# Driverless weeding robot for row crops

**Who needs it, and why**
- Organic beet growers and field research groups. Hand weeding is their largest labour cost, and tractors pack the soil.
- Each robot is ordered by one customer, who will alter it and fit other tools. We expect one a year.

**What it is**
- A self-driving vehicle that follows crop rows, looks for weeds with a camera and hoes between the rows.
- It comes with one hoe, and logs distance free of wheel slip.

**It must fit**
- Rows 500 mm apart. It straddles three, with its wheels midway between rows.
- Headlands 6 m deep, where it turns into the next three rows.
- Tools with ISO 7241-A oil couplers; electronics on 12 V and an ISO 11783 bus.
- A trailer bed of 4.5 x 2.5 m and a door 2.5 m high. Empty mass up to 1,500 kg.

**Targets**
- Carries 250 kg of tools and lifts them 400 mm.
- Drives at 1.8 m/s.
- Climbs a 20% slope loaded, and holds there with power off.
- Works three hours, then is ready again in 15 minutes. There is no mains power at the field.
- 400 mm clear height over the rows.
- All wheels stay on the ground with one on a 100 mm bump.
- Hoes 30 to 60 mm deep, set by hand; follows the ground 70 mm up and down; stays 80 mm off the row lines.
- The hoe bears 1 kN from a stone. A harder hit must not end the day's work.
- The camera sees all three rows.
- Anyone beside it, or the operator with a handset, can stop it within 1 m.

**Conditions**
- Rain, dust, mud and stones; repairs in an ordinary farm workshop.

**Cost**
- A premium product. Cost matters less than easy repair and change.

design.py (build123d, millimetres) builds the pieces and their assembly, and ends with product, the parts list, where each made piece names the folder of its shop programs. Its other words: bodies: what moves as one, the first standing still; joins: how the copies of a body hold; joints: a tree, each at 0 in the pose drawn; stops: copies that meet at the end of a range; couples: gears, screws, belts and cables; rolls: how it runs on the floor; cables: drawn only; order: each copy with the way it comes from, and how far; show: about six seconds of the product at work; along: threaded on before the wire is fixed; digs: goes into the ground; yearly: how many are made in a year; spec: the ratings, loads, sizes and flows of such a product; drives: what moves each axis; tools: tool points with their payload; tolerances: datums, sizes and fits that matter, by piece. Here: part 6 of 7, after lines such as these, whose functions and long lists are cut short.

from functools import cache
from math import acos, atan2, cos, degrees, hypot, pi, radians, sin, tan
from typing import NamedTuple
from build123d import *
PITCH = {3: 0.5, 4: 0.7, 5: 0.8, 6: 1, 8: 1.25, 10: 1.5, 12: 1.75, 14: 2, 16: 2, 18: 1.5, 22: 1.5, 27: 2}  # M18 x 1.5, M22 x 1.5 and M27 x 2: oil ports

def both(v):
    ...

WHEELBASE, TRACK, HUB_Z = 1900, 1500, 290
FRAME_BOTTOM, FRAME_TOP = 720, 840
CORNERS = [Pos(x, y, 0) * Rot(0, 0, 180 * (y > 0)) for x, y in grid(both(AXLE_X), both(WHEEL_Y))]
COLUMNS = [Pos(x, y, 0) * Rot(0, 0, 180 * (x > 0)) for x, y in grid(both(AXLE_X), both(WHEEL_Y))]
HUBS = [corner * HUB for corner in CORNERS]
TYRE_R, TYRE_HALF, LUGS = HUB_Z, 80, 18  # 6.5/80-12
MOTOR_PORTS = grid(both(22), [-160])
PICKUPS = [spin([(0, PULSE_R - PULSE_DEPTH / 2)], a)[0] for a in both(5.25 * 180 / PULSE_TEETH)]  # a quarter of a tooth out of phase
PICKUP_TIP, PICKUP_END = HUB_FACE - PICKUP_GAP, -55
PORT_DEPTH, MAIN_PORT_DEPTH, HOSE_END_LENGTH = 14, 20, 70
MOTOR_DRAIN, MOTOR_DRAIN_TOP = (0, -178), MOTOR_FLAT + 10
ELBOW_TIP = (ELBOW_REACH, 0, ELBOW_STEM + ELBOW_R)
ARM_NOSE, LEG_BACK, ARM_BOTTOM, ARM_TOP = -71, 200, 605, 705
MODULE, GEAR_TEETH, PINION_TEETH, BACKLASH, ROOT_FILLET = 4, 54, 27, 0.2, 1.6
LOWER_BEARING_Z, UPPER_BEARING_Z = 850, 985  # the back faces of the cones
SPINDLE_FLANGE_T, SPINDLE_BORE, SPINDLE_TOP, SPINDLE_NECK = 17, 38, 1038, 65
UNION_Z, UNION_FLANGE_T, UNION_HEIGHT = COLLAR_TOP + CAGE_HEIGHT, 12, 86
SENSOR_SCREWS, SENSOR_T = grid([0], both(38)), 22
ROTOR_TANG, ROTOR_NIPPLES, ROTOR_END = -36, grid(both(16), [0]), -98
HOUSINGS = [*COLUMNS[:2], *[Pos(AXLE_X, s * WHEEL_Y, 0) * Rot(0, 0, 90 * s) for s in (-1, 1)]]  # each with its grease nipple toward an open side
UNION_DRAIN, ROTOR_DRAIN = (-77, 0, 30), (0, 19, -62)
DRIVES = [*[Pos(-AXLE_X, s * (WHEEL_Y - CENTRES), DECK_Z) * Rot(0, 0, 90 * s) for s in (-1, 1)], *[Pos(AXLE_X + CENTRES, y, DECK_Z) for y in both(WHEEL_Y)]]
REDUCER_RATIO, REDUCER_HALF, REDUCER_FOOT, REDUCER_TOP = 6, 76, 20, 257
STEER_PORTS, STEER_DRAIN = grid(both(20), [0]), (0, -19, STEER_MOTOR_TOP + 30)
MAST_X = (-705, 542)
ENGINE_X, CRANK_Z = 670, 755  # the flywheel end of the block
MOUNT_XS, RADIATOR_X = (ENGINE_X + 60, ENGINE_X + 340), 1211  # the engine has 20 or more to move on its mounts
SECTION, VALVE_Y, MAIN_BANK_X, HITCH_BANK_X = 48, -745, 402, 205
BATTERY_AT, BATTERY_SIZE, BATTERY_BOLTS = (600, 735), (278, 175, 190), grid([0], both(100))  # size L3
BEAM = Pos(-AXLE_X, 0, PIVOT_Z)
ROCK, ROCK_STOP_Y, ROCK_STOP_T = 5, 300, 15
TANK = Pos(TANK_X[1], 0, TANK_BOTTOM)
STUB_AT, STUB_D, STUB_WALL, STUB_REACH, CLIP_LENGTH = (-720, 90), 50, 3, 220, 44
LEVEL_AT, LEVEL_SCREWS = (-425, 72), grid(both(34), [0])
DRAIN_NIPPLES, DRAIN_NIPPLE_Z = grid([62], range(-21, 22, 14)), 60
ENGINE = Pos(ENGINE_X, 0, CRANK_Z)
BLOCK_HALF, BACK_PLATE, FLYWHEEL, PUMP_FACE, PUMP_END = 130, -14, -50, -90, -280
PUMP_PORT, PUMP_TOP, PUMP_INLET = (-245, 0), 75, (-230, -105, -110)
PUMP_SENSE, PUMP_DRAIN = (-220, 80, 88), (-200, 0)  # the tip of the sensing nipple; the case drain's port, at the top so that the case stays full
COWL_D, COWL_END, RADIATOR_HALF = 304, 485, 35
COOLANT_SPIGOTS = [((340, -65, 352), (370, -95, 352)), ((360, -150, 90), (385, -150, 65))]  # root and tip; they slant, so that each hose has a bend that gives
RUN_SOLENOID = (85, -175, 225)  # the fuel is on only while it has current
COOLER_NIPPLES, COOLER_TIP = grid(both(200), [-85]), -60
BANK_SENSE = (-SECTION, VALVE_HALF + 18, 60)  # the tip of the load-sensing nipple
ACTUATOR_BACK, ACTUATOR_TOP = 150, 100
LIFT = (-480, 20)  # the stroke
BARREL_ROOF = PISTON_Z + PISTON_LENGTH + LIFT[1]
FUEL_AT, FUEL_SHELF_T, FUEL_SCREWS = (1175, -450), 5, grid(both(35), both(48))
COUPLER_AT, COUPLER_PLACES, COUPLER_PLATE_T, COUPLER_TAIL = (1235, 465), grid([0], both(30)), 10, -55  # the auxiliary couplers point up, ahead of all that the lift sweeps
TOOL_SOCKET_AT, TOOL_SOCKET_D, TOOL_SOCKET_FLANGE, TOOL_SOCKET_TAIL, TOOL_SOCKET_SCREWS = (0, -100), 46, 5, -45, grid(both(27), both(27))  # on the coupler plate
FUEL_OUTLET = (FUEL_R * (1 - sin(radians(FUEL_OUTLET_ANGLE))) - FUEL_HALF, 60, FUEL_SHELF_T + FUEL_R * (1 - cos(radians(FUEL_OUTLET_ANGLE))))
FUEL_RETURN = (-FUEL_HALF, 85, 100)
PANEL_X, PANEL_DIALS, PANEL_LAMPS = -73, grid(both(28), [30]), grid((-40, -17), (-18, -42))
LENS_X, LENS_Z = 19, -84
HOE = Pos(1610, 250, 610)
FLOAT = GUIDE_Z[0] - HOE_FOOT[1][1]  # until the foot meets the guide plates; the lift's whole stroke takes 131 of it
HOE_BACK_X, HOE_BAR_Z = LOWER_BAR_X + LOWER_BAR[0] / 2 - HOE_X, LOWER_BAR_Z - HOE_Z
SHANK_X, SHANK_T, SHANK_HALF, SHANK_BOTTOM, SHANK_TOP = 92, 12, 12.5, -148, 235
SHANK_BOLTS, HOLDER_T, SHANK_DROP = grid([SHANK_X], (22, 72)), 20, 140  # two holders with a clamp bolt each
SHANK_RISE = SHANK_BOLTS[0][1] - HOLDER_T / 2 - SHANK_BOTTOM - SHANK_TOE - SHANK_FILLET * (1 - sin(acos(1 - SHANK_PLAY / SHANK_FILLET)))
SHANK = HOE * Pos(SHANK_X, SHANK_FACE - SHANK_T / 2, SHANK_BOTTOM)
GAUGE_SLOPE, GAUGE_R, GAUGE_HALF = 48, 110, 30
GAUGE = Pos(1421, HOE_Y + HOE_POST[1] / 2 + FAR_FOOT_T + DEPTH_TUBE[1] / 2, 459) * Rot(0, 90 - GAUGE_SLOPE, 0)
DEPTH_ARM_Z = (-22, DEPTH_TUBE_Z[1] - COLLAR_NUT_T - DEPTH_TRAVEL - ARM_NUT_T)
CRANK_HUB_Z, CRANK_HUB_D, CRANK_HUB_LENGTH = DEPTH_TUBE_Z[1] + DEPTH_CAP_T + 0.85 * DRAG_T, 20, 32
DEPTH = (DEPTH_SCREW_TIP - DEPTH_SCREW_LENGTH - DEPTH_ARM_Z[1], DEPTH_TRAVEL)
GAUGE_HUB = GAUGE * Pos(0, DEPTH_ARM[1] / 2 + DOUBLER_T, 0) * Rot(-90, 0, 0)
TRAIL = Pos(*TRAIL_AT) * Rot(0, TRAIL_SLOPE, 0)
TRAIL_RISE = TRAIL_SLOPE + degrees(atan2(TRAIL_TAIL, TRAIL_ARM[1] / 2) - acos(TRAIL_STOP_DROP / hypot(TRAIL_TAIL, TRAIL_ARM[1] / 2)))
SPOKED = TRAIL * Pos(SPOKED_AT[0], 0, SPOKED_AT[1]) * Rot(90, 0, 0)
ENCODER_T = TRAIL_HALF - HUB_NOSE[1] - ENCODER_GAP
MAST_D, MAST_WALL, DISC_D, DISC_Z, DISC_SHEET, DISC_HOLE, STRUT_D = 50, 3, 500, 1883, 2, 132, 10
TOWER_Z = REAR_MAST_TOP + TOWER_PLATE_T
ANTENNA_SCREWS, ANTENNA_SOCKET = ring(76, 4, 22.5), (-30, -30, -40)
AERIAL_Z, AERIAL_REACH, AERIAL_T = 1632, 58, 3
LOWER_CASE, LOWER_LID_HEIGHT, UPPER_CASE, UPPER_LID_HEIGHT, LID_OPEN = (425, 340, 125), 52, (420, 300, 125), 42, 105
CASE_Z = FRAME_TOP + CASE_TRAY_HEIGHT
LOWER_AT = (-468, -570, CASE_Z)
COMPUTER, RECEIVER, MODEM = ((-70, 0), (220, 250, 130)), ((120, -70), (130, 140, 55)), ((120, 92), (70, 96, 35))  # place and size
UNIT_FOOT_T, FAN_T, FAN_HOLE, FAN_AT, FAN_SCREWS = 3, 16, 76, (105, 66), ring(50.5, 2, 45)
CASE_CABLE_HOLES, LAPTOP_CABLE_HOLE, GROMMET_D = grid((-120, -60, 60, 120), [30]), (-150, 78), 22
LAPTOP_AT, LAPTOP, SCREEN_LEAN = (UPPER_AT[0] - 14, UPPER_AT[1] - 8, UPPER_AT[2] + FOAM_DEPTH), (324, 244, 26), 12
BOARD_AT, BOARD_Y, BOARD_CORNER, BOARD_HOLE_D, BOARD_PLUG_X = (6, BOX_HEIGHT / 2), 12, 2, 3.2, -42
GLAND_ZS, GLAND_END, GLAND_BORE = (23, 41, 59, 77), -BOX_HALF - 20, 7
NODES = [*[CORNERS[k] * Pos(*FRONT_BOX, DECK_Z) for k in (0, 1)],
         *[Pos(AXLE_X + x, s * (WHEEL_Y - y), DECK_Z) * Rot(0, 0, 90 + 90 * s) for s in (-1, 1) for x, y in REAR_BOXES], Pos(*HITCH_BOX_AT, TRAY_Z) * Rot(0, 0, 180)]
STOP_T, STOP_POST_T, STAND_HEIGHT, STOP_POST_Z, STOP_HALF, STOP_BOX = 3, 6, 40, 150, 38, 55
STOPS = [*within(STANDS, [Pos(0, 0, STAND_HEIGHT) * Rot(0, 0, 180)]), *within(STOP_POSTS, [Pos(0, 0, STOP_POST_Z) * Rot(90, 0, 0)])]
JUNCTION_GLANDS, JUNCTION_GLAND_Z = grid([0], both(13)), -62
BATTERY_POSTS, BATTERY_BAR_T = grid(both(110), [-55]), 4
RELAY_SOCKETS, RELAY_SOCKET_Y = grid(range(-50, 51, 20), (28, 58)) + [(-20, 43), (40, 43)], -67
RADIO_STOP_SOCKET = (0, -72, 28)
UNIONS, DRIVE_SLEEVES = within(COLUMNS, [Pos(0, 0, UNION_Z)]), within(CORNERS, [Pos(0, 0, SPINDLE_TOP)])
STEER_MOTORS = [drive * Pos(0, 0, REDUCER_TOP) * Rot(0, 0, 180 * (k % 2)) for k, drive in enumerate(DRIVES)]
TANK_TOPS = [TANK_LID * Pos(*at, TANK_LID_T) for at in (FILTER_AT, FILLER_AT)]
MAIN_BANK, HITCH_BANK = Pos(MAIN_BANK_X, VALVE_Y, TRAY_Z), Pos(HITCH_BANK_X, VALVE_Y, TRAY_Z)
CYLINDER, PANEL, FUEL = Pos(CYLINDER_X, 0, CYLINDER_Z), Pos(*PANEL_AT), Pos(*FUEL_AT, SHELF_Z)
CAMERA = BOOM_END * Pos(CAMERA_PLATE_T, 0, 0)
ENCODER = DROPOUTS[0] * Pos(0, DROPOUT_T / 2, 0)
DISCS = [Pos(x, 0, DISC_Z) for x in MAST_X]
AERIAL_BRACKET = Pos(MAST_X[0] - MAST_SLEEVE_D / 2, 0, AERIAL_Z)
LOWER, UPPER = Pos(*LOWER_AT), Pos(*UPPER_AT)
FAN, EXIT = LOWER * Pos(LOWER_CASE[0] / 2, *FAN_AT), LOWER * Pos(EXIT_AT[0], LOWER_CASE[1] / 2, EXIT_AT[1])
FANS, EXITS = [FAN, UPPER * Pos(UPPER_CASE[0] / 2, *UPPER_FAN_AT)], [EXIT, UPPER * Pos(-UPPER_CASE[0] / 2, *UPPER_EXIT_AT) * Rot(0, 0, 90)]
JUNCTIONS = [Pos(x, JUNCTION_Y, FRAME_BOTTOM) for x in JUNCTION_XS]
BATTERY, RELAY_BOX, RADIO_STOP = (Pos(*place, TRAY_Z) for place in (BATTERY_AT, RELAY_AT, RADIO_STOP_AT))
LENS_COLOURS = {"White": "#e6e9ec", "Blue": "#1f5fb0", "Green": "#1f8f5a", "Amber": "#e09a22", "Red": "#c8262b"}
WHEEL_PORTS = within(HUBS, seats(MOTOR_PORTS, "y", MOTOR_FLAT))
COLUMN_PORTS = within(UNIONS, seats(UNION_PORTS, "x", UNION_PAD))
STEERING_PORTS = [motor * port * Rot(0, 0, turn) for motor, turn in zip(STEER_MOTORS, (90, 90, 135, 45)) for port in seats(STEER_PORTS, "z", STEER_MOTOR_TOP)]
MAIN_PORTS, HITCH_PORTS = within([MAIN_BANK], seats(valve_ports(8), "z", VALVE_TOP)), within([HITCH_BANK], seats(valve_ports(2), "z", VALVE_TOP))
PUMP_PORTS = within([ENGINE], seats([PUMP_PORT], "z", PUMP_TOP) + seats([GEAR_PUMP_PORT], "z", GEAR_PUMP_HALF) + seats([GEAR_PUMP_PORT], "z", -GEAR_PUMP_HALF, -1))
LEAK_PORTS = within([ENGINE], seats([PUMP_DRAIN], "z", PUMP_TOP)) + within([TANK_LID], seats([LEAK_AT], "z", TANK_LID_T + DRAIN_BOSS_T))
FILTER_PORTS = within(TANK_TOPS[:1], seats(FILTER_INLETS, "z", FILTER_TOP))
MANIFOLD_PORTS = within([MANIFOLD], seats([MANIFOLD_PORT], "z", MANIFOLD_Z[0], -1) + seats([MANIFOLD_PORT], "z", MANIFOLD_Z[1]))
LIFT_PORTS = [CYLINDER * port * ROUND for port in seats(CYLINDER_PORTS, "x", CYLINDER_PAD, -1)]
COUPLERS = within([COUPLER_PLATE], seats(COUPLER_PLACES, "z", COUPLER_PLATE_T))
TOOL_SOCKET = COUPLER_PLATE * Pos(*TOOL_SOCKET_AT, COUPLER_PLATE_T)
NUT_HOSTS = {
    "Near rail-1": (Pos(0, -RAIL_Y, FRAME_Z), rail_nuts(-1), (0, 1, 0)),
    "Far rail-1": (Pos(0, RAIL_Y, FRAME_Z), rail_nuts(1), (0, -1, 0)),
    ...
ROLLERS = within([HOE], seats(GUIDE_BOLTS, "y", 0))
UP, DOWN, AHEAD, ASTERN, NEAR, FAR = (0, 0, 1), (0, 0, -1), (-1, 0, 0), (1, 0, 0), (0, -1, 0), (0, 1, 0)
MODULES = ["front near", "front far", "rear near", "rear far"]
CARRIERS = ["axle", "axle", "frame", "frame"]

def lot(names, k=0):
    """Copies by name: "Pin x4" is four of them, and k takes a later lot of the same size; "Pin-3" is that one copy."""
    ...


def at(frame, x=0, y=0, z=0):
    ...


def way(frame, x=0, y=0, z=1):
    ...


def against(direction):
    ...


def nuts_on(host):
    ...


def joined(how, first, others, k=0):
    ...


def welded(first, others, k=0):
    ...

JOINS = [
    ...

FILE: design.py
    *[j for k in (0, 1) for j in welded("Upright", "Hitch foot, Upright band x2, Upper tie-1, Lower tie-1", k) + welded("Shelf gusset", "Upper tie-1, Cylinder shelf-1", k)],
    *welded("Upper tie", "Cylinder shelf, Fuel shelf, Coupler plate"), *welded("Fuel gusset", "Hitch foot, Fuel shelf"), *welded("Panel arm", "Upright"),
    *welded("Carriage side x2", "Cross tube, Toolbar"), *welded("Cross tube", "Rod lug x2"), *welded("Toolbar", "Toolbar cap x2, Post plate"),
    *welded("Lower bar", "Lower bar cap x2, Drop tube x2, Trail post"), *welded("Drop tube", "Drop plate"), *welded("Drop tube", "Drop plate", 1),
    *welded("Trail post", "Trail stop, Trail sleeve"), *welded("Trail bridge", "Trail arm x2"), *welded("Trail arm", "Dropout"), *welded("Trail arm", "Dropout", 1),
    *welded("Hoe back", "Guide plate x2"), *welded("Hoe post", "Post bush x2"), *joined("press", "Stop pin", "Hoe post"), *welded("Depth tube", "Far hoe foot, Depth cap"),
    *welded("Far hoe foot", "Shank holder x2"), *welded("Depth arm", "Arm nut, Arm doubler x2"), *welded("Crank hub", "Depth crank"),
    *[j for k in range(len(ROLLERS)) for j in joined("press", "Needle bearing x2", "Guide roller", k)], *joined("press", "Magnet ring", "Spoked wheel"),
    *welded("Front mast", "Mast foot, Mast rim, Mast sleeve"), *welded("Mast sleeve", "Front strut x4, Aerial bracket"), *welded("Antenna disc-1", "Front strut x4"),
    *welded("Bridge", "Bridge post x2, Rear mast"), *welded("Bridge post", "Bridge foot"), *welded("Bridge post", "Bridge foot", 1),
    *welded("Tower plate", "Rear mast, Rear strut x4"), *welded("Antenna disc-2", "Rear strut x4"),
    *joined("rests", "Laptop", "Case foam"), *joined("glue", "Case foam", "Upper case"), *joined("glue", "Fan seal", "Radiator"),
    *joined("press", "Gland plug", "Node box-2"), *joined("tie", "Rail tie x2", "Near rail"), *joined("tie", "Post tie", "Camera post"),
]

STEER = 180  # the module has no stop: its sensor reads the whole turn, the pickups' lead twists that far, and the controller asks for 90 at most
TOP_SPEED = 1800  # mm/s


def hinge(name, on, moves, frame, **more):
    return {"name": name, "type": "hinge", "on": on, "moves": moves, "at": at(frame), "axis": way(frame), **more}


JOINTS = [
    hinge("axle rock", "frame", "axle", BEAM * Rot(0, 90, 0), range=both(ROCK), holds_by="load"),
    hinge("engine", "frame", "crank", ENGINE * Rot(0, 90, 0)),  # the diesel turns it; the drives below name the oil motors that its pumps feed
    {"name": "lift", "type": "slide", "on": "frame", "moves": "carriage", "at": at(CYLINDER), "axis": UP, "range": LIFT},
    {"name": "hoe float", "type": "slide", "on": "carriage", "moves": "hoe", "at": at(HOE, z=HOE_BAR_Z), "axis": UP, "range": (0, FLOAT), "holds_by": "load"},
    {"name": "shank", "type": "slide", "on": "hoe", "moves": "shank", "at": at(SHANK, z=SHANK_BOLTS[0][1] - SHANK_BOTTOM), "axis": UP, "range": (-SHANK_DROP, SHANK_RISE), "comes_out": True,
     "holds_by": lot("Shank bolt, Hoe shank")},
    hinge("depth crank", "hoe", "depth crank", GAUGE * Pos(0, 0, CRANK_HUB_Z), range=[-360 * end / PITCH[10] for end in DEPTH[::-1]], holds_by=lot("Drag washer, Crank hub")),
    {"name": "depth", "type": "slide", "on": "hoe", "moves": "depth arm", "at": at(GAUGE, z=DEPTH_ARM_Z[1]), "axis": way(GAUGE), "range": DEPTH},
    *[hinge(f"guide roller {k + 1}", "carriage", f"guide roller {k + 1}", roller) for k, roller in enumerate(ROLLERS)],
    hinge("gauge wheel", "depth arm", "gauge wheel", GAUGE_HUB * Pos(0, 0, GAUGE_HALF)),
    hinge("trail", "carriage", "trail arm", TRAIL * Rot(90, 0, 0), range=(0, TRAIL_RISE), holds_by="load"),  # the lock nut of its bolt is only run up to the arms, and squeezes nothing
    hinge("measuring wheel", "trail arm", "measuring wheel", SPOKED),
]
COUPLES = [{"follows": "depth", "drive": "depth crank", "ratio": -PITCH[10] / 360, "between": lot("Arm nut, Depth screw")}]
DRIVEN = [{"joint": "lift", "by": lot("Cylinder barrel, Cylinder rod"), "rated": 7500, "peak": 11600, "speed": 150, "brake": True}]  # the brake is a load-holding valve
for k, (module, carrier) in enumerate(zip(MODULES, CARRIERS)):
    JOINTS += [hinge(f"{module} steering", carrier, f"{module} leg", CORNERS[k] * Pos(0, 0, LOWER_BEARING_Z), range=both(STEER)),
               hinge(f"{module} wheel", f"{module} leg", f"{module} wheel", Pos(at(HUBS[k])) * Rot(90, 0, 0)),
               hinge(f"{module} pinion", carrier, f"{module} pinion", DRIVES[k]),
               hinge(f"{module} rotor", carrier, f"{module} rotor", STEER_MOTORS[k])]
    COUPLES += [{"follows": f"{module} pinion", "drive": f"{module} steering", "ratio": -GEAR_TEETH / PINION_TEETH, "between": lot("Steering pinion, Steering gear", k)},
                {"follows": f"{module} rotor", "drive": f"{module} pinion", "ratio": REDUCER_RATIO, "between": lot("Reducer sun, Reducer output", k), "unit": True}]
    DRIVEN += [{"joint": f"{module} steering", "by": lot("Steering motor, Steering motor shaft", k), "rated": 500, "peak": 600, "speed": 180},
               {"joint": f"{module} wheel", "by": lot("Wheel motor, Wheel motor shaft", k), "rated": 570, "peak": 660, "speed": round(degrees(TOP_SPEED / TYRE_R)), "brake": True}]

STOPS_MET = [
    {"joint": "axle rock", "at": ROCK, "between": lot("Axle trough, Rock stop-1")},
    {"joint": "axle rock", "at": -ROCK, "between": lot("Axle trough, Rock stop-2")},
    *[{"joint": "lift", "at": end, "between": lot("Cylinder rod, Cylinder barrel")} for end in LIFT],
    {"joint": "hoe float", "at": 0, "between": lot("Stop pin-1, Guide plate")},
    {"joint": "hoe float", "at": FLOAT, "between": lot("Near hoe foot, Guide plate")},
    {"joint": "shank", "at": SHANK_RISE, "between": lot("Hoe shank, Shank holder")},
    {"joint": "depth", "at": DEPTH[0], "between": lot("Arm nut, Depth screw")},
    {"joint": "depth", "at": DEPTH[1], "between": lot("Arm nut, Depth collar nut")},
    *[{"joint": "trail", "at": end, "between": lot("Trail arm, Trail stop")} for end in (0, TRAIL_RISE)],
]

# ---------------------------------------------------------------- order of assembly


def put(names, side=None, travel=150, k=0):
    step = {"put": [names] if names[0] == "@" else lot(names, k)}
    return step | ({"from": side, "travel": travel} if side else {})


def led(names, *moves, k=0):
    """Straight moves from its place outward, each a direction and a length."""
    return put(names, k=k) | {"path": [[round(v * length, 3) for v in side] for side, length in moves]}


def group(name, *steps):
    return {"group": name, "steps": list(steps)}


def nutted(host):
    return group(host.lower(), put(host), put(", ".join(nuts_on(host)), NUT_HOSTS[host][2], 100))


def frame_steps():
    yield from map(nutted, NUT_HOSTS)
    yield put("@near rail-1")
    for name in ("@nose member-1", "@second member-1", "Middle member, Tail member"):
        yield put(name, FAR)
    for name in ("Outrigger-1", "@stringer-1", "@near bearer-1", "@far bearer-1", "Outrigger-2", "@stringer-2", "Front spine-1, Middle spine-1", "Front spine-2, Middle spine-2", "Torsion tube", "@far rail-1"):
        yield put(name, FAR, 1800)
    yield put("Shear plate", DOWN)
    yield led("Hitch backer x2", (AHEAD, 60), (DOWN, 200))
    yield put("Corner deck x2, Valve tray, Battery tray, Mast pad", UP)
    yield put("Battery frame", UP)
    yield put("Rock stop x2", AHEAD)
    yield put("Pivot pin", AHEAD, 600)
    yield put("Mast saddle", ASTERN)
    yield put("Pivot collar", AHEAD, 450)
    yield group("axle", put("Axle trough"), put("Pivot tube", AHEAD, 320), put("Axle deck x2", UP), put("Axle lid", UP), put("Pivot bush-1", AHEAD), put("Pivot bush-2", ASTERN), put("Grease nipple", UP))
    yield put("@axle", AHEAD, 400)
    yield put("Pivot cap", AHEAD)
    yield put("Pivot screw with thread lock", AHEAD)


def module_steps(k):
    module, out, union_side = MODULES[k], way(HUBS[k]), way(COLUMNS[k], 1, 0, 0)
    lower, upper = (f"-{2 * k + i}" for i in (1, 2))
    step = lambda names, side=None, travel=150: put(names, side, travel, k)
    yield group(f"{module} gear", step("Steering gear"), step("Seal sleeve", UP))
    yield led(f"@{module} gear", *([(DOWN, 20), (out, 300)] if k < 2 else [(DOWN, 20), (against(out), 40), (DOWN, 200)]))
    yield group(f"{module} housing", step("Bearing housing"), step(f"Bearing cup{lower}, Bearing cone{lower}", DOWN), step("Shaft seal", DOWN), step("Collar dowel", UP), step("Housing nipple", way(HOUSINGS[k], -1, 0, 0)))
    yield put(f"@{module} housing", UP)
    yield group(f"{module} spindle", step("Spindle"), step("Gear key", way(CORNERS[k], 1, 0, 0), 60))
    yield put(f"@{module} spindle", DOWN, 400)
    yield step("Housing screw x4", UP, 200)
    yield step(f"Bearing cup{upper}, Bearing cone{upper}", UP)
    yield step("Bearing lock nut", UP)
    yield step("Cage collar", UP)
    for i, s in enumerate((-1, 1)):
        yield led(f"Collar bolt-{2 * k + i + 1}", (way(HOUSINGS[k], s, 0, 0), 40), (UP, 150))
    yield step("Top seal", UP)
    yield step("Drive sleeve", UP)
    yield step("Cage rod x4", UP, 250)
    yield step("Union body, Union rotor", UP, 200)
    yield step("Cage screw x4", UP, 300)
    for copy, side in ((lower, (-1, 0, 0)), (upper, (0, -1, 0))):
        yield led(f"Rotor set screw{copy}", (way(CORNERS[k], *side), 70), (UP, 320))
    if k >= 2:
        yield led("Gear guard", (DOWN, 3), (ASTERN, 70), (DOWN, 200), k=k - 2)
        yield led("Guard end", (DOWN, 3), (AHEAD, 70), (DOWN, 200), k=k - 2)
        yield put("Guard screw with thread lock x6", DOWN, k=k - 2)
    yield group(f"{module} drive", step("Reducer housing, Reducer output, Reducer sun"), step("Pinion key", way(DRIVES[k], 1, 0, 0)), step("Steering pinion", DOWN), step("Pinion washer", DOWN), step("Pinion screw with thread lock", DOWN))
    yield put(f"@{module} drive", UP, 550)
    for i, s in enumerate((-1, 1)):
        yield led(f"Reducer bolt-{4 * k + i + 1}, Reducer bolt-{4 * k + i + 3}", (UP, 40), (way(DRIVES[k], 0, s, 0), 40), (UP, 450))
    yield step("Steering motor, Steering motor shaft", UP, 250)
    yield step("Steering motor screw x2", UP, 250)
    yield step("Angle sensor, Angle sensor hub", UP)
    yield step("Angle sensor screw x2", UP)
    yield step("Column hose end x2", union_side)
    yield step("Steering hose elbow x2", UP)
    yield group(f"{module} leg", step("Leg top"), put(f"Leg cheek{lower}", way(CORNERS[k], -1, 0, 0)), put(f"Leg cheek{upper}", way(CORNERS[k], 1, 0, 0)), step("Leg nose", out), step("Leg plate", DOWN, 400))
    yield put(f"@{module} leg", DOWN)
    yield step("Spindle screw x6", DOWN, 600)
    yield group(f"{module} pickup", step("Pickup plate"), step("Speed sensor x2", out), put("Sensor nut x2", out, k=2 * k), put("Sensor nut x2", against(out), k=2 * k + 1))
    yield step("Wheel motor, Wheel motor shaft", out, 350)
    yield step("Wheel motor screw x6", against(out))
    yield put(f"@{module} pickup", out, 0) | {"path": [[0, 0, 30], [200 * v for v in out]]}
    yield step("Pickup screw x2", out, 200)
    yield led("Wheel hose end x2", (UP, 20), (against(out), 100), k=k)
    yield step("Leg cover", out, 250)
    yield step("Cover screw x4", DOWN, 30)
    yield step("Toothed ring", out)
    yield step("Rim, Tyre", out, 250)
    yield step("Wheel nut x5", out)
    if k < 2:
        yield step("Axle cap", out)
        yield step("Axle cap screw x3", out)


def power_steps():
    yield group("suction pipe", put("Suction pipe"), put("Suction foot", FAR), put("Vortex plate", DOWN))
    yield group("tank top", put("@tank lid-1"), put("Leak oil boss", UP), put("Leak oil pipe", DOWN))
    yield group("oil tank", put("Tank trough"), put("Tank end-1", NEAR), put("Tank end-2", FAR), put("Hatch ring, Switch pad, Gauge pad, Pipe saddle, Tank baffle", UP, 250), put("Drain boss", DOWN),
                put("Suction stub", ASTERN, 250), put("@suction pipe", UP, 250), put("@tank top", UP, 200), put("Drain plug", DOWN), put("Hatch gasket, Chafe strip x2", ASTERN), put("Tank hatch", ASTERN),
                put("Oil level switch, Sight gauge, Suction clamp", ASTERN, 250), put("Hatch screw x8, Banjo bolt x2", ASTERN), put("Return filter, Filler breather", UP, 200), put("Tank fitting screw x4", UP),
                put("Tank cushion x4", UP), put("Tank cushion x4", DOWN, 250, 1), put("Tank sleeve x4", UP))
    yield put("@oil tank", DOWN, 400)
    yield put("Tank washer x4", DOWN, 250)
    yield put("Tank bolt x4", DOWN, 250)
    for k in range(4):
        yield led("Tank nut", (UP, 25), (NEAR if k % 2 else FAR, 50), (ASTERN if k < 2 else AHEAD, 40), (UP, 150), k=k)
    yield group("engine", put("Engine, Crankshaft"), put("Pump coupling", AHEAD), put("Coupling screw x4", AHEAD), put("Bell housing", AHEAD), put("Bell screw x6", AHEAD),
                put("Main pump, Main pump shaft", AHEAD), put("Pump screw x2", AHEAD, 250), put("Gear pump, Gear pump shaft", AHEAD), put("Gear pump screw x2", AHEAD),
                put("Engine foot-1, Engine foot-3", NEAR), put("Engine foot-2, Engine foot-4", FAR),
                *[put("Engine foot bolt x2", FAR if k % 2 else NEAR, 200, k) for k in range(4)],
                put("Silencer, Air cleaner, Heat shield", UP), put("Silencer screw x2, Air cleaner screw x4, Shield screw x2", UP, 700), put("Main hose end-1, Line hose end-1, Drain hose end-1", UP), put("Main hose end-2", DOWN),
                put("Suction hose elbow", DOWN), put("Suction flange screw x4", DOWN), put("Suction clamp-2", NEAR))
    yield put("Engine mount x4", UP)
    yield led("Mount nut-1, Mount nut-3", (DOWN, 25), (FAR, 80), (DOWN, 120))
    yield led("Mount nut-2, Mount nut-4", (DOWN, 25), (NEAR, 80), (DOWN, 120))
    yield put("@engine", UP, 500)
    yield put("Mount nut x4", UP, 500, 1)
    yield group("radiator", put("Radiator"), put("Fan seal", AHEAD))
    yield led("@radiator", (ASTERN, 3), (UP, 600))
    yield put("Radiator screw x4", UP, 400)
    yield put("Main valve bank, Main valve actuators", UP)
    yield put("Hitch valve bank, Hitch valve actuators", UP)
    yield put("Valve screw x8", DOWN, 200)
    yield put("Valve hose end x22, Line hose end-2, Main hose end-3, Main hose end-4, Main hose end-5, Drain hose end-2", UP, 200)
    yield group("check valve", put("Manifold bracket"), put("Check valve", NEAR), put("Manifold screw x2", FAR), put("Line hose end-3", DOWN, 50), put("Line hose end-4", UP))
    yield put("@check valve", NEAR, 250)
    yield put("Manifold screw x2", UP, 450, 1)

def hitch_steps():
    up_tube, hub = way(GAUGE), way(GAUGE_HUB)
    yield group("carriage", put("Cross tube"), put("Rod lug x2", DOWN), put("Carriage side-1", NEAR), put("Carriage side-2", FAR), put("Toolbar", ASTERN), put("Toolbar cap-1", NEAR), put("Toolbar cap-2", FAR),
                put("Post plate", ASTERN), put("Slide block x2", NEAR), put("Slide block x2", FAR, k=1), put("Slide screw x4", FAR), put("Slide screw x4", NEAR, k=1))
    yield group("cylinder", put("Cylinder barrel, Cylinder rod"), put("Trunnion block-1", NEAR), put("Trunnion block-2", FAR))
    yield group("hitch mast", put("Upright-1"), put("Upper tie, Lower tie", AHEAD), put("Upright-2", ASTERN), put("Upright band x2", NEAR), put("Upright band x2", FAR, k=1), put("Hitch foot x2", AHEAD),
                put("Cylinder shelf", UP), put("Shelf gusset x2", ASTERN), put("Fuel gusset", AHEAD), put("Fuel shelf, Coupler plate", UP), put("Panel arm", NEAR), put("Slide nipple x4", NEAR), put("Slide nipple x4", FAR, k=1),
                put("@carriage", DOWN, 1100), put("@cylinder", UP, 600), put("Cylinder screw x4", UP, 70), put("Rod bolt", NEAR), put("Rod washer", FAR), put("Rod nut", FAR),
                put("Lift hose elbow x2", AHEAD), put("Quick coupler x2", UP), put("Tool socket", UP), put("Tool socket screw x4", UP))
    yield put("@hitch mast", ASTERN, 0) | {"path": [[400, 0, 0]]}
    yield put("Hitch bolt x4", ASTERN, 300)
    yield led("Hitch nut x4", (AHEAD, 70), (DOWN, 200))
    yield put("Fuel tank", UP, 500)
    yield put("Fuel tank screw x4", DOWN, 600)
    yield put("Engine panel, Panel dial x2, Panel lamp x4", NEAR, 250)
    yield put("Panel screw x2", ASTERN)
    yield group("camera boom", put("Camera post"), put("Camera boom", UP), put("Profile washer-5, Profile washer-6", UP), put("Boom screw x2", UP), put("Camera plate", ASTERN), put("Camera plate screw", ASTERN), put("Camera", ASTERN), put("Camera screw x2", AHEAD), put("Camera lens", DOWN))
    yield put("@camera boom", ASTERN, 400)
    yield put("Profile washer x4", NEAR)
    yield put("Post screw x4", NEAR)
    yield group("lower bar", put("Lower bar"), put("Lower bar cap-1", NEAR), put("Lower bar cap-2", FAR), put("Drop tube x2", UP), put("Drop plate x2", UP), put("Trail post", ASTERN), put("Trail stop", DOWN), put("Trail sleeve", FAR))
    yield put("@lower bar", ASTERN, 300)
    yield put("Bar clamp x2", UP)
    yield put("Bar clamp bolt x8", UP, 300)
    yield group("crank", put("Crank hub"), put("Depth crank", way(GAUGE, 1, 0, 0)))
    yield group("depth arm", put("Depth arm"), put("Arm nut", up_tube), put("Arm doubler-1", NEAR), put("Arm doubler-2", FAR), put("Depth screw", against(up_tube), 620), put("Depth collar nut", up_tube),
                put("Arm spacer", against(up_tube)), put("Gauge bolt", against(hub)), put("Gauge axle", hub), put("Gauge hub, Gauge tyre", hub), put("Gauge washer", hub), put("Gauge nut", hub))
    yield group("gauge arm", put("Far hoe foot"), put("Shank holder x2", NEAR), put("@depth tube-1", FAR), put("Depth cap", up_tube), put("@depth arm", against(up_tube), 400), put("Drag washer", up_tube),
                put("@crank", up_tube), put("Crank set screw", FAR), put("Depth lock screw", way(GAUGE, -1, 0, 0)))
    for k in range(len(ROLLERS)):
        near, far = (f"-{2 * k + i}" for i in (1, 2))
        yield group(f"roller {k + 1}", put("Guide roller", k=k), put(f"Needle bearing{near}", NEAR), put(f"Needle bearing{far}", FAR), put("Roller sleeve", FAR, k=k),
                    put(f"Thrust washer{near}", NEAR), put(f"Thrust washer{far}", FAR))
    yield group("hoe post", put("Hoe post"), put("Post bush x2", FAR))
    yield group("hoe", put("Hoe back"), put("Guide plate x2", ASTERN), *[put(f"@roller {k + 1}", ASTERN, 200) for k in range(len(ROLLERS))], put("Guide bolt x3", NEAR), put("Guide washer x3", FAR), put("Guide nut x3", FAR),
                put("@hoe post", DOWN, 600), put("Stop pin", NEAR), put("Near hoe foot", NEAR), put("Hoe foot bolt", NEAR), led("Hoe foot nut-1", (FAR, 18), (DOWN, 100)), put("@gauge arm", FAR),
                put("Swing bolt with thread lock, Shear bolt", NEAR), put("Hoe foot nut-2", FAR), put("Hoe shank", DOWN, 300), put("Shank bolt x2", FAR), put("Hoe blade", DOWN), put("Blade screw with thread lock x2", DOWN))
    yield put("@hoe", ASTERN, 400)
    yield led("Hoe clamp", (AHEAD, 5), (DOWN, 150), (NEAR, 150), (DOWN, 400))
    yield led("Hoe clamp bolt x4", (AHEAD, 110), (NEAR, 120), (DOWN, 900))
    yield group("spoked wheel", put("Spoked wheel, Spoked tyre, Spoked axle"), put("Magnet ring", NEAR))
    yield group("trail arm", put("Trail bridge"), put("Trail arm-1", NEAR), put("Trail arm-2", FAR), put("Dropout x2", UP), put("Trail tie sleeve", NEAR, 200), put("Trail tie bolt", NEAR, 200), put("Trail tie nut", FAR),
                put("Wheel encoder", UP), put("Encoder screw x2", NEAR), put("@spoked wheel", way(TRAIL), 400), put("Spoked wheel nut-1", FAR), put("Spoked wheel nut-2", NEAR))
    yield put("@trail arm", way(TRAIL, 1, 0, 0))
    yield put("Trail bolt", NEAR, 200)
    yield put("Trail nut", FAR)


def electric_steps():
    for k, node in enumerate(NODES):
        front = way(node, 0, -1, 0)
        yield group(f"node {k + 1}", put("Node box", k=k), put("Node board", front, k=k), put("Board screw x4", front, k=k), put("Node lid", front, k=k), put("Lid screw x4", front, k=k))
        yield put(f"@node {k + 1}", front if k < 6 else UP, 200)
        yield put("Box screw x2", UP, 110, k)
    yield put("Gland plug", way(NODES[1], -1, 0, 0), 30)
    yield put("Junction box x2", DOWN)
    yield put("Junction screw x4", DOWN)
    yield put("Battery, Relay box, Radio stop receiver", UP, 250)
    yield put("Battery bar", UP)
    yield put("Battery bolt x2, Box screw-15, Box screw-16, Box screw-17, Box screw-18", UP, 250)
    yield put("@case tray-1", UP)
    yield put("Tray screw x4", UP)
    yield put("Lower case, Lower case handle", UP)
    yield put("Real-time computer, GNSS receiver, Radio modem", UP, 200)
    yield put("Computer screw x6", UP, 200)
    yield put("Case fan, Fan mat", ASTERN)
    yield put("Fan screw x2", ASTERN)
    yield put("Exit filter, Exit mat", FAR)
    yield put("Fan screw x2", FAR, k=1)
    yield group("laptop case", put("Upper case, Upper case lid, Lid foam, Upper case handle"), put("Case fan, Fan mat", ASTERN, k=1), put("Fan screw x2", ASTERN, k=2),
                put("Exit filter, Exit mat", AHEAD, k=1), put("Fan screw x2", AHEAD, k=3), put("Lower case lid", DOWN), put("Case screw x4", UP), put("Case nut x4", DOWN))
    yield put("@laptop case", UP)
    yield put("Grommet x5", FAR, 60)
    yield put("Case stay", ASTERN, 40)
    yield put("Tray screw-5, Stay screw", ASTERN, 40)
    yield led("Stay nut", (AHEAD, 30), (UP, 150))
    yield put("Case foam", UP, 400)
    yield put("Laptop, Laptop screen", UP, 400)
    for k, stop in enumerate(STOPS):
        holder = f"Stop stand-{k + 1}" if k < 2 else f"Stop post-{k - 1}"
        yield group(f"stop {k + 1}", put(holder), put("Emergency stop switch, Emergency stop button", way(stop), k=k), put("Switch screw x2", against(way(stop)), k=k))
        yield put(f"@stop {k + 1}", UP, 200)
        yield put("Stop bracket screw x2", UP, 200, k)
    yield group("front mast", put("Mast foot"), put("Front mast", UP), put("Mast rim", UP, 250), put("Mast sleeve", UP, 250), put("Front strut x4", UP), put("Antenna disc-1", UP), put("GNSS antenna-1", UP), put("Antenna screw x4", DOWN, 40),
                put("Aerial bracket", AHEAD), put("Radio aerial", UP, 30), put("Aerial nut", DOWN))
    yield put("@front mast", UP)
    yield group("rear mast", put("Bridge"), put("Bridge post x2", DOWN), put("Bridge foot x2", DOWN), put("Rear mast", UP), put("Tower plate", UP), put("Rear strut x4", UP), put("Antenna disc-2", UP),
                put("Tower base, " + ", ".join(f"{name} lens" for name in LENS_COLOURS), ASTERN, 300), put("Tower screw x2", UP, 500), put("GNSS antenna-2", UP), put("Antenna screw x4", DOWN, 40, 1))
    yield put("@rear mast", UP, 400)
    yield put("Mast screw x4, Bridge screw x4", UP)
    yield put("Rail tie x2, Post tie") | {"in_place": "tied"}


# Weldments are welded and coated before anything is screwed to them; the order lists both kinds of step together
ORDER = [*frame_steps(), *[step for k in range(4) for step in module_steps(k)], *power_steps(), *hitch_steps(), *electric_steps()]

# ---------------------------------------------------------------- hoses and cables

MAIN_HOSE, LEAK_HOSE, HOSE, LEG_HOSE, DRAIN, BUS, LEAD, THICK_LEAD = 28, 24, 18, 14, 10, 6, 5, 11  # outside diameters
# Pressure hoses are compact SAE 100R17 for 210 bar; their least bend radii are 50 (DN6), 65 (DN10), 100 (DN16) and 120 (DN19)
LANE_Z = FRAME_TOP + 12  # they lie on the cross members
LANE_Y, LANE_PITCH = -312, 20


def cable(d, *route, widest=400, finish="black rubber"):
    """A run through corners, each rounded as widely as it can be. A body's name holds for the corners after it."""
    body, corners = "frame", []
    for item in route:
        if isinstance(item, str):
            body = item
        else:
            corners.append((body, Vector(item)))
    legs = [b[1] - a[1] for a, b in zip(corners, corners[1:])]
    turns = [0, *[tan(radians(a.get_angle(b)) / 2) + 1e-6 for a, b in zip(legs, legs[1:])], 0]
    radii = [leg.length / (a + b + 1e-9) for leg, a, b in zip(legs, turns, turns[1:])]
    through = [(*corners[0], legs[0])]
    for k, (body, corner) in enumerate(corners[1:-1], 1):
        cut = turns[k] * min(radii[k - 1], radii[k], widest)
        through += [(body, corner - legs[k - 1].normalized() * cut, legs[k - 1]), (body, corner + legs[k].normalized() * cut, legs[k])]
    through.append((*corners[-1], legs[-1]))
    kept = [p for p, before in zip(through, [None, *through]) if before is None or (p[1] - before[1]).length > 1]
    return {"d": d, "finish": finish, "through": [[body, [round(v, 1) for v in p], [round(v, 3) for v in along.normalized()]] for body, p, along in kept]}


def straight(port, run):
    """Out of a hose end, as far as the first corner."""
    return [at(port, z=HOSE_END_LENGTH), at(port, z=HOSE_END_LENGTH + run)]


def elbowed(port, run):
    return [at(port, *ELBOW_TIP), at(port * Pos(run, 0, 0), *ELBOW_TIP)]


def gland(node, k, run=22):
    """From the board's plug out through a gland."""
    return [at(NODES[node], x, 0, GLAND_ZS[k]) for x in (BOARD_AT[0] + BOARD_PLUG_X, GLAND_END, GLAND_END - run)]


def socket(k, run):
    x, z = RELAY_SOCKETS[k]
    return [at(RELAY_BOX, x, RELAY_SOCKET_Y - out, z) for out in (0, run)]


def case_hole(k, inside_y, outside_y, aside=0, up=0):
    x, z = CASE_CABLE_HOLES[k]
    return [(LOWER_AT[0] + x + aside, y, CASE_Z + z + up) for y in (inside_y, LOWER_AT[1] + LOWER_CASE[1] / 2, outside_y)]


def back(corners):
    return corners[::-1]


def front_hoses():
    """Sections 1 to 4: near wheel, near steering, far steering, far wheel."""
    ends = [straight(COLUMN_PORTS[0], 105), straight(COLUMN_PORTS[1], 130), elbowed(STEERING_PORTS[0], 100), elbowed(STEERING_PORTS[1], 90),
            elbowed(STEERING_PORTS[3], 95), elbowed(STEERING_PORTS[2], 120), straight(COLUMN_PORTS[2], 105), straight(COLUMN_PORTS[3], 130)]
    for k, (end, top) in enumerate(zip(ends, (1225, 1165, 1470, 1390, 1260, 1190, 1300, 1220))):
        port, lane, drop_y = MAIN_PORTS[2 + k], LANE_Y + LANE_PITCH * (k ^ 1), -545 + 22 * (k ^ 1)
        drop_x, turn_x = at(port)[0] + 70, (-770, -745, -820, -795, -795, -820, -745, -770)[k]
        sweep_up = [(turn_x, lane, LANE_Z), (turn_x, -480, 1060 + 25 * (k % 2))] if k < 4 else [(turn_x, lane, LANE_Z), (turn_x, 0, 960), (turn_x, 420, 1050 + 25 * (k % 2))]
        yield cable(HOSE, *straight(port, top - at(port, z=HOSE_END_LENGTH)[2]), (drop_x, drop_y, top), (drop_x, drop_y, LANE_Z), (60, drop_y, LANE_Z), (-170, lane, LANE_Z), *sweep_up, "axle", *back(end))


def rear_hoses():
    """Sections 5 to 8: far steering, far wheel, near steering, near wheel."""
    for i in (0, 1):
        step = 24 * i
        yield cable(HOSE, *straight(MAIN_PORTS[10 + i], 330 - 2 * step), (680 + step, -350, 1400 - step), (700 + step, 480, 1340 - step), *back(elbowed(STEERING_PORTS[7 - i], 170)))
        yield cable(HOSE, *straight(MAIN_PORTS[12 + i], 215 - 2 * step), (630 + step, -350, 1290 - 2 * step), (630 + step, 450, 1260 - 2 * step), *back(straight(COLUMN_PORTS[7 - i], 190 - step)))
        yield cable(HOSE, *straight(MAIN_PORTS[14 + i], 330 - 3 * step), (860, -640 + step, 1400 - 4 * step), *back(elbowed(STEERING_PORTS[5 - i], 110)))
        yield cable(HOSE, *straight(MAIN_PORTS[16 + i], 70 + step), *back(straight(COLUMN_PORTS[5 - i], 125 - 38 * i)))


def hitch_hoses():
    """The lift's pair and the auxiliary pair run in one bundle over the main bank."""
    for k, port in enumerate(HITCH_PORTS[2:]):
        dy, dz = 20 * (k % 2), -20 * (k // 2)
        bundle = [*straight(port, 90 + dz), (330 - dz, -812 + dy, 1265 + dz), (680, -812 + dy, 1330 + dz), (1010, -690 + dy, 1345 + dz)]
        if k < 2:
            yield cable(HOSE, *bundle, (1225, -640 + dy, 1375 - dy), *back(elbowed(LIFT_PORTS[1 - k], 200)))
        else:
            tail = [at(COUPLERS[k - 2], z=COUPLER_TAIL - run) for run in (90, 0)]
            across_engine = [(930 - dy, -700 + dy, 1325), (975 - dy, -200, 1330), (975 - dy, 290, 1320), (1050, tail[0][1], 1170), (1050, *tail[0][1:])]
            yield cable(HOSE, *bundle[:-1], *across_engine, *tail)


def drain_nipple(k):
    return [at(TANK_TOPS[0], *DRAIN_NIPPLES[k], DRAIN_NIPPLE_Z + up) for up in (115, 0)]


def supply_hoses():
    stub, inlet = at(TANK, STUB_REACH, *STUB_AT), at(ENGINE, *PUMP_INLET)
    yield cable(60, stub, (60, stub[1], stub[2]), (inlet[0] + 150, -720, 580), (inlet[0] + 60, -400, inlet[2] - 10), (inlet[0], -220, inlet[2]), inlet)
    yield cable(MAIN_HOSE, *straight(PUMP_PORTS[2], 140), (360, -280, 520), (inlet[0] + 10, -330, inlet[2] - 10))  # a tee in the suction hose
    # main circuit, with its load-sensing line and the pump's case drain
    yield cable(MAIN_HOSE, *straight(PUMP_PORTS[0], 260), (380, -380, 1230), *back(straight(MAIN_PORTS[0], 190)))
    yield cable(MAIN_HOSE, *straight(MAIN_PORTS[1], 150), (354, -460, 1165), (330, -330, 930), (120, 330, 900), (-250, 440, 1010), *back(straight(FILTER_PORTS[1], 140)))
    sense = at(MAIN_BANK, *BANK_SENSE)
    yield cable(DRAIN, sense, (sense[0], -600, sense[2]), (385, -300, 900), (390, 0, 940), at(ENGINE, *PUMP_SENSE[:2], 195), at(ENGINE, *PUMP_SENSE))
    yield cable(LEAK_HOSE, *straight(LEAK_PORTS[0], 150), (260, 420, 1060), (-100, 520, 1000), *back(straight(LEAK_PORTS[1], 170)))
    # hitch circuit; all its oil returns through the cooler
    yield cable(HOSE, *straight(PUMP_PORTS[1], 150), (560, -190, 1030), (790, -400, 900), *back(straight(MANIFOLD_PORTS[0], 100)))
    yield cable(HOSE, *straight(MANIFOLD_PORTS[1], 90), (640, -850, 1295), (330, -850, 1250), *back(straight(HITCH_PORTS[0], 110)))
    near, far = ([(RADIATOR_X + COOLER_TIP - run, y, FRAME_TOP + z) for run in (0, 70)] for y, z in COOLER_NIPPLES)
    yield cable(HOSE, *straight(HITCH_PORTS[1], 75), (157, -560, 1105), (215, -220, 900), (260, -215, 700), (960, -225, 690), *back(near))
    yield cable(HOSE, *far, (960, 225, 690), (330, 215, 700), (200, 200, 880), (-330, 300, 960), *back(straight(FILTER_PORTS[0], 130)))


def module_runs(k):
    module, carrier, union, side = MODULES[k], CARRIERS[k], UNIONS[k], 1 if k % 2 else -1
    leg, inboard = f"{module} leg", lambda x, y, z: at(CORNERS[k], x, y, z)
    port_y, bend_z = -MOTOR_PORTS[0][1], ARM_BOTTOM + 23
    for i, s in enumerate((-1, 1)):
        nipple = ROTOR_NIPPLES[i][0]
        yield cable(LEG_HOSE, leg, inboard(nipple, 0, UNION_Z + ROTOR_END), inboard(nipple, 0, 1070), inboard(10.5 * s, 0, 1036), inboard(10.5 * s, 0, bend_z), inboard(22 * s, port_y, bend_z),
                    at(WHEEL_PORTS[2 * k + i], z=HOSE_END_LENGTH), widest=55)
    yield cable(8, leg, inboard(*ROTOR_DRAIN[:2], UNION_Z + ROTOR_DRAIN[2]), inboard(*ROTOR_DRAIN[:2], 1090), inboard(0, 13, 1050), inboard(0, 13, bend_z + 37),
                inboard(0, -MOTOR_DRAIN[1], bend_z + 37), inboard(0, -MOTOR_DRAIN[1], HUB_Z + MOTOR_DRAIN_TOP), widest=26)
    pickups = [[at(HUBS[k], *p, z) for z in (PICKUP_END, -133)] for p in PICKUPS]
    node, top, splice = (0, 1, 3, 4)[k], UNION_Z + UNION_HEIGHT + SENSOR_T, inboard(0, 133, 500)
    glands = [gland(node, 3, 17), gland(node, 2, 26)]
    drop = lambda g, z: (*g[-1][:2], z)
    yield cable(LEAD, leg, *pickups[1], inboard(PICKUPS[1][0], 133, 450), inboard(0, 133, 480), splice)
    yield cable(LEAD, leg, *pickups[0], inboard(PICKUPS[0][0], 133, 450), inboard(0, 133, 480), inboard(0, 133, bend_z + 22), inboard(0, 0, bend_z + 22), inboard(0, 0, SPINDLE_TOP),
                carrier, inboard(0, 0, top + 26), drop(glands[0], top + 20), *back(glands[0]), widest=35)
    toward = Vector(*glands[1][-1][:2]) - Vector(*inboard(0, 0, 0))
    rim = Vector(*inboard(0, 0, top - 12)) + toward.normalized() * 58
    yield cable(LEAD, carrier, rim, rim + toward.normalized() * 30, Vector(drop(glands[1], 1100)) + (0, 8 * side, 0), *back(glands[1]), widest=35)
    nipple = drain_nipple(k)
    if k < 2:
        run = [(-1040, side * 755, 1000), (-1052, side * 700, 872), (-1052, side * 200, 866), (-880, side * 130, 866), "frame", (-600, side * 130, 868), (-440, 200 + 40 * k, 890)]
    else:
        run = [(1028, side * 690, 1090), (1010, side * 630, 900), (880, side * 480, 860), (420, side * 340, 885), (100, 430 + 20 * side, 890), (-250, nipple[0][1], 895)]
    yield cable(DRAIN, carrier, at(union, *UNION_DRAIN), at(union, *UNION_DRAIN[:2], -30), *run, *nipple)
    over = [at(STEER_MOTORS[k], *STEER_DRAIN[:2], STEER_DRAIN[2] + up) for up in (0, 55)]
    to_tee = [(-1075, side * 588, over[1][2]), (-1075, side * 588, 960), (-1052, side * 540, 872)] if k < 2 else [(1030, side * 835, over[1][2]), (1027, side * 820, 1170), (1027, side * 752, 1175)]
    yield cable(8, carrier, *over, *to_tee)  # the steering motor's case drain ends in a tee


def plugs(bank, sections):
    return [at(bank, SECTION * k, 127, ACTUATOR_TOP + 31) for k in sections]


def bus_and_leads():
    computer_y, receiver_y, modem_y = (LOWER_AT[1] + unit[0][1] + unit[1][1] / 2 for unit in (COMPUTER, RECEIVER, MODEM))
    low, laptop_y = FRAME_TOP + 5, LAPTOP_AT[1] + LAPTOP[1] / 2
    # the bus, from end to end
    yield cable(BUS, "axle", *gland(1, 0), (-830, 600, 875), (-850, -300, 875), (-1045, -480, 885), (-1070, -690, 890), *back(gland(0, 0)), widest=60)
    yield cable(BUS, "axle", *gland(0, 1, 34), (-1082, -680, 900), (-1040, -450, 900), (-860, -340, 900), "frame", (-700, -335, 905), *back(case_hole(0, computer_y, -335, -4)), widest=60)
    yield cable(BUS, *case_hole(0, computer_y, -350, 4), (-200, -350, 880), (-60, -760, 856), (60, -850, 852), (740, -850, 852), *back(gland(2, 0, 40)), widest=80)
    yield cable(BUS, *gland(2, 1, 38), (793, -660, 880), (1025, -660, 880), (1025, -790, 878), *back(gland(3, 0, 20)), widest=40)
    yield cable(BUS, *gland(3, 1, 20), (1026, -650, 896), (1252, -600, 870), (1252, -500, 865), (1270, 0, low), (1252, 500, 865), (1205, 700, 875), (1205, 800, 878), (1290, 810, 878), *back(gland(5, 0, 50)), widest=60)
    yield cable(BUS, *gland(5, 1, 50), (1290, 812, 896), (1205, 795, 896), (1205, 650, 896), (1025, 650, 896), (1025, 800, 890), (1047, 822, 884), *back(gland(4, 0, 20)), widest=40)
    yield cable(BUS, *gland(4, 1, 21), (1048, 818, 900), (1025, 800, 904), (1025, 660, 906), (800, 590, 870), (430, 590, 870), (432, 760, 869), *back(gland(6, 0, 60)), widest=40)
    yield cable(BUS, *gland(6, 1, 70), (420, 560, 900), (455, 240, 930), (510, 70, 1010), (520, 35, 1130), (510, 95, TOWER_Z - 30), (MAST_X[1], 95, TOWER_Z + 40), (MAST_X[1], 30, TOWER_Z + 40), widest=60)
    yield cable(BUS, (MAST_X[1] + 45, 0, TOWER_Z + 40), (720, 0, TOWER_Z + 40), (1000, 330, 1420), (1120, 377, 1300), (1120, 377, 960), (1235, 377, 960), at(TOOL_SOCKET, 0, 12, TOOL_SOCKET_TAIL), widest=60)
    # valve commands and valve supply
    yield cable(BUS, *gland(2, 2, 36), (795, -800, 925), (795, -700, 925), (800, -618, 977), *plugs(MAIN_BANK, (7.6, 4)), widest=40)
    yield cable(BUS, *gland(5, 2, 50), (1290, 812, 914), (1210, 795, 914), (1215, 640, 920), (1275, 400, 905), (1275, -380, 905), (1000, -440, 930), (620, -575, 990), *plugs(MAIN_BANK, (3.5, 0)), widest=60)
    yield cable(BUS, *gland(6, 2, 80), (428, 520, 930), (300, 200, 930), (300, -560, 985), *plugs(HITCH_BANK, (1.8, 0)), widest=60)
    glands = [[at(box, *p, JUNCTION_GLAND_Z - down) for down in (0, run)] for box, runs in zip(JUNCTIONS, ((150, 50), (150, 60))) for p, run in zip(JUNCTION_GLANDS, runs)]
    yield cable(BUS, *socket(0, 120), (200, 400, 900), (190, 200, 860), (180, -100, 690), (200, -800, 690), (330, -834, 660), *back(glands[1]), widest=80)
    yield cable(LEAD, *glands[0], *back(glands[2]))
    yield cable(BUS, *glands[3], (620, -780, 600), (660, -580, 700), (670, -575, 830), (760, -570, 900), (770, -570, 985), at(MAIN_BANK, 7 * SECTION, 142, ACTUATOR_TOP + 24), widest=60)
    yield cable(BUS, at(MAIN_BANK, -14, 127, ACTUATOR_TOP + 14), at(HITCH_BANK, SECTION + 14, 127, ACTUATOR_TOP + 14))
    # stop switches
    out = [[at(stop, 0, -STOP_HALF - 16 - run, 22) for run in (0, 22 if k < 2 else 45)] for k, stop in enumerate(STOPS)]
    yield cable(LEAD, *out[0], (-560, -775, 895), (-420, -812, 856), (-130, -820, low), (-40, -300, 880), (120, 500, 880), *back(socket(1, 90)), widest=60)
    yield cable(LEAD, *out[1], (-400, 790, 860), (100, 560, 860), *back(socket(2, 50)), widest=60)
    yield cable(LEAD, *out[2], (1296, -765, 890), (1290, -660, 875), (1200, -620, 870), (1000, -500, 850), (440, -340, 900), (380, 300, 905), *back(socket(3, 140)), widest=60)
    yield cable(LEAD, *out[3], (1296, 765, 890), (1290, 660, 875), (1200, 620, 870), (800, 540, 865), *back(socket(4, 70)), widest=60)
    receiver = [at(RADIO_STOP, RADIO_STOP_SOCKET[0], RADIO_STOP_SOCKET[1] - run, RADIO_STOP_SOCKET[2]) for run in (0, 75)]
    yield cable(BUS, *receiver, (280, 480, 858), *back(socket(10, 105)), widest=60)
    solenoid = [at(ENGINE, x, *RUN_SOLENOID[1:]) for x in (RUN_SOLENOID[0] - 50, RUN_SOLENOID[0])]
    yield cable(LEAD, *socket(11, 110), (430, 300, 990), (505, 110, 990), (600, 20, 995), (615, -130, 1000), *solenoid, widest=60)
    # battery, engine and computers
    plus, minus = ([at(BATTERY, *p, BATTERY_SIZE[2] - 3 + up) for up in (0, 45)] for p in BATTERY_POSTS)
    starter, alternator = at(ENGINE, 60, 212, 20), at(ENGINE, 270, 190, 280)
    yield cable(THICK_LEAD, *plus, (430, 560, 1060), *back(socket(9, 80)), finish="#a81d1d rubber")
    yield cable(THICK_LEAD, *minus, (720, 400, 1060), at(ENGINE, 140, 220, 200), at(ENGINE, 140, BLOCK_HALF, 200))
    yield cable(8, minus[0], (minus[0][0], minus[0][1], 1075), (minus[0][0], 540, 1075), (480, 520, 960), *back(socket(6, 90)))  # the electronics' return
    yield cable(8, *minus, at(BATTERY, 60, -125, 235), at(BATTERY, *BATTERY_BOLTS[0], 235), at(BATTERY, *BATTERY_BOLTS[0], BATTERY_SIZE[2] + BATTERY_BAR_T + 5))  # bonds the frame
    yield cable(THICK_LEAD, *socket(8, 200), (660, 400, 680), (740, 250, 670), (740, 235, 745), starter, finish="#a81d1d rubber")
    yield cable(8, alternator, at(ENGINE, 170, 190, 280), at(ENGINE, 160, 180, 62), finish="#a81d1d rubber")
    yield cable(8, *socket(5, 160), (-100, 100, 900), *back(case_hole(1, computer_y, -120, 4)))
    yield cable(LEAD, *socket(12, 130), (210, 400, 930), (-170, 100, 955), *back(case_hole(0, computer_y, -260, up=5.5)))  # feeds the bus
    yield cable(8, *socket(13, 34), (760, 575, 884), (1000, 400, 930), (1235, 353, 930), at(TOOL_SOCKET, 0, -12, TOOL_SOCKET_TAIL), widest=60)  # feeds the tools
    yield cable(LEAD, *case_hole(1, computer_y, -345, -5), (-600, -335, 1140), (-600, laptop_y, 1140), widest=30)
    panel = [at(PANEL, PANEL_X + 15, 50, z) for z in (-100, -170)]
    yield cable(14, *panel, (1225, -690, 1150), (1240, -660, 930), (1150, -420, 900), (900, -320, 960), at(ENGINE, 200, -240, 200), at(ENGINE, 200, -195, 200))
    yield cable(8, at(ENGINE, 0, 60, 280), at(ENGINE, -70, 60, 280), (480, 350, 960), *back(socket(7, 130)))
    yield cable(LEAD, at(FUEL, 40, -100, FUEL_SHELF_T + 212), at(FUEL, 40, -100, FUEL_SHELF_T + 245), at(PANEL, PANEL_X, 150, -60), at(PANEL, PANEL_X, 115, -60))
    yield cable(LEAD, at(TANK, 70, *LEVEL_AT), at(TANK, 150, *LEVEL_AT), (25, -560, 690), (30, -700, 810), (60, -836, 870), (700, -838, 870), *back(gland(2, 3, 60)), widest=80)
    yield cable(LEAD, at(LOWER, 55, -90, 30), at(LOWER, 40, -90, 30))
    yield cable(LEAD, at(LOWER, 85, 70, 20), at(LOWER, 40, 70, 20))
    yield cable(4, at(FAN, 0, 0, 20), at(LOWER, 40, FAN_AT[0], FAN_AT[1] + 20))
    yield cable(4, (-600, laptop_y + 15, 1140), (-585, laptop_y + 15, 1160), (-300, laptop_y + 15, 1160), at(FANS[1], 0, 20, 20))  # branches off the laptop's lead
    # aerials
    front, rear = ([at(disc, *ANTENNA_SOCKET[:2], z) for z in (DISC_SHEET + ANTENNA_SOCKET[2], -100)] for disc in DISCS)
    yield cable(LEAD, *front, (-700, -36, 1650), (-690, -34, 920), *back(case_hole(2, receiver_y, -200, -3)), widest=80)
    yield cable(LEAD, *rear, (490, -75, 1640), (490, -85, 1400), (530, -34, 1300), (520, -34, 1000), (450, -85, 985), (375, -100, 955), (270, -110, 868), (100, -130, 880), *back(case_hole(2, receiver_y, -260, 4)), widest=80)
    yield cable(LEAD, *[at(AERIAL_BRACKET, -AERIAL_REACH, 0, z) for z in (-20, -160)], (-830, -90, 1200), (-700, -130, 930), *back(case_hole(3, modem_y, -180)))
    # hitch: camera, lift encoder, measuring wheel
    plug = [at(CAMERA, LENS_X + 4, 0, z) for z in (-8, 45)]
    yield cable(LEAD, "carriage", *plug, (2150, -10, 2205), (1900, -10, 2230), (1650, -30, 2240), (1600, -40, 2100), (1540, -40, 1900), "frame", (1530, -60, 1650), (1380, -440, 1580), (1280, -540, 1530), (1130, -590, 1450),
                (900, -600, 1390), (520, -610, 1480), (230, -640, 1130), (0, -600, 870), (-190, -340, 890), (-560, -320, 1140), (-590, -345, 1140), (-590, laptop_y, 1140), widest=150)
    yield cable(LEAD, at(CYLINDER, 0, 25, BARREL_ROOF - 15), at(CYLINDER, 0, 60, BARREL_ROOF - 15), (1290, 90, 1130), (1285, 570, 1118), (800, 570, 1080), (430, 580, 1000), (428, 780, 930), *back(gland(6, 3, 70)), widest=60)
    yield cable(LEAD, "trail arm", at(ENCODER, -62, ENCODER_T / 2, 0), at(ENCODER, -160, ENCODER_T / 2, 0), at(TRAIL, 120, -62, 20), "carriage", (1570, 1200, 860), (1530, 1190, 1070), (1478, 900, 1060), (1420, 640, 1200),
                "frame", (1330, 620, 1000), (1320, 780, 935), *back(gland(5, 3, 50)), widest=120)


def engine_hoses():
    for k, port in enumerate((FUEL_OUTLET, FUEL_RETURN)):
        yield cable(9, at(FUEL, *port), at(FUEL, -260 + 30 * k, *port[1:]), at(ENGINE, 180 + 40 * k, -175, 400), at(ENGINE, 180 + 40 * k, -175, 250))
    for root, tip in COOLANT_SPIGOTS:
        corner = Vector(tip) + (Vector(tip) - Vector(root)).normalized() * 95
        yield cable(32, at(ENGINE, *tip), at(ENGINE, *corner), at(ENGINE, RADIATOR_X - RADIATOR_HALF - ENGINE_X, corner.Y, corner.Z))


CABLES = [*front_hoses(), *rear_hoses(), *hitch_hoses(), *supply_hoses(), *engine_hoses(), *[run for k in range(4) for run in module_runs(k)], *bus_and_leads()]

# ---------------------------------------------------------------- product


def steered(front, rear):
    return {f"{module} steering": front if k < 2 else rear for k, module in enumerate(MODULES)}


WORKING = {"lift": -430, "hoe float": 81, "trail": 5.3}  # both wheels of the hitch run on the ground, free to sink 40 and to rise 100, and the blade 30 deep
RAISED = dict.fromkeys(WORKING, 0)
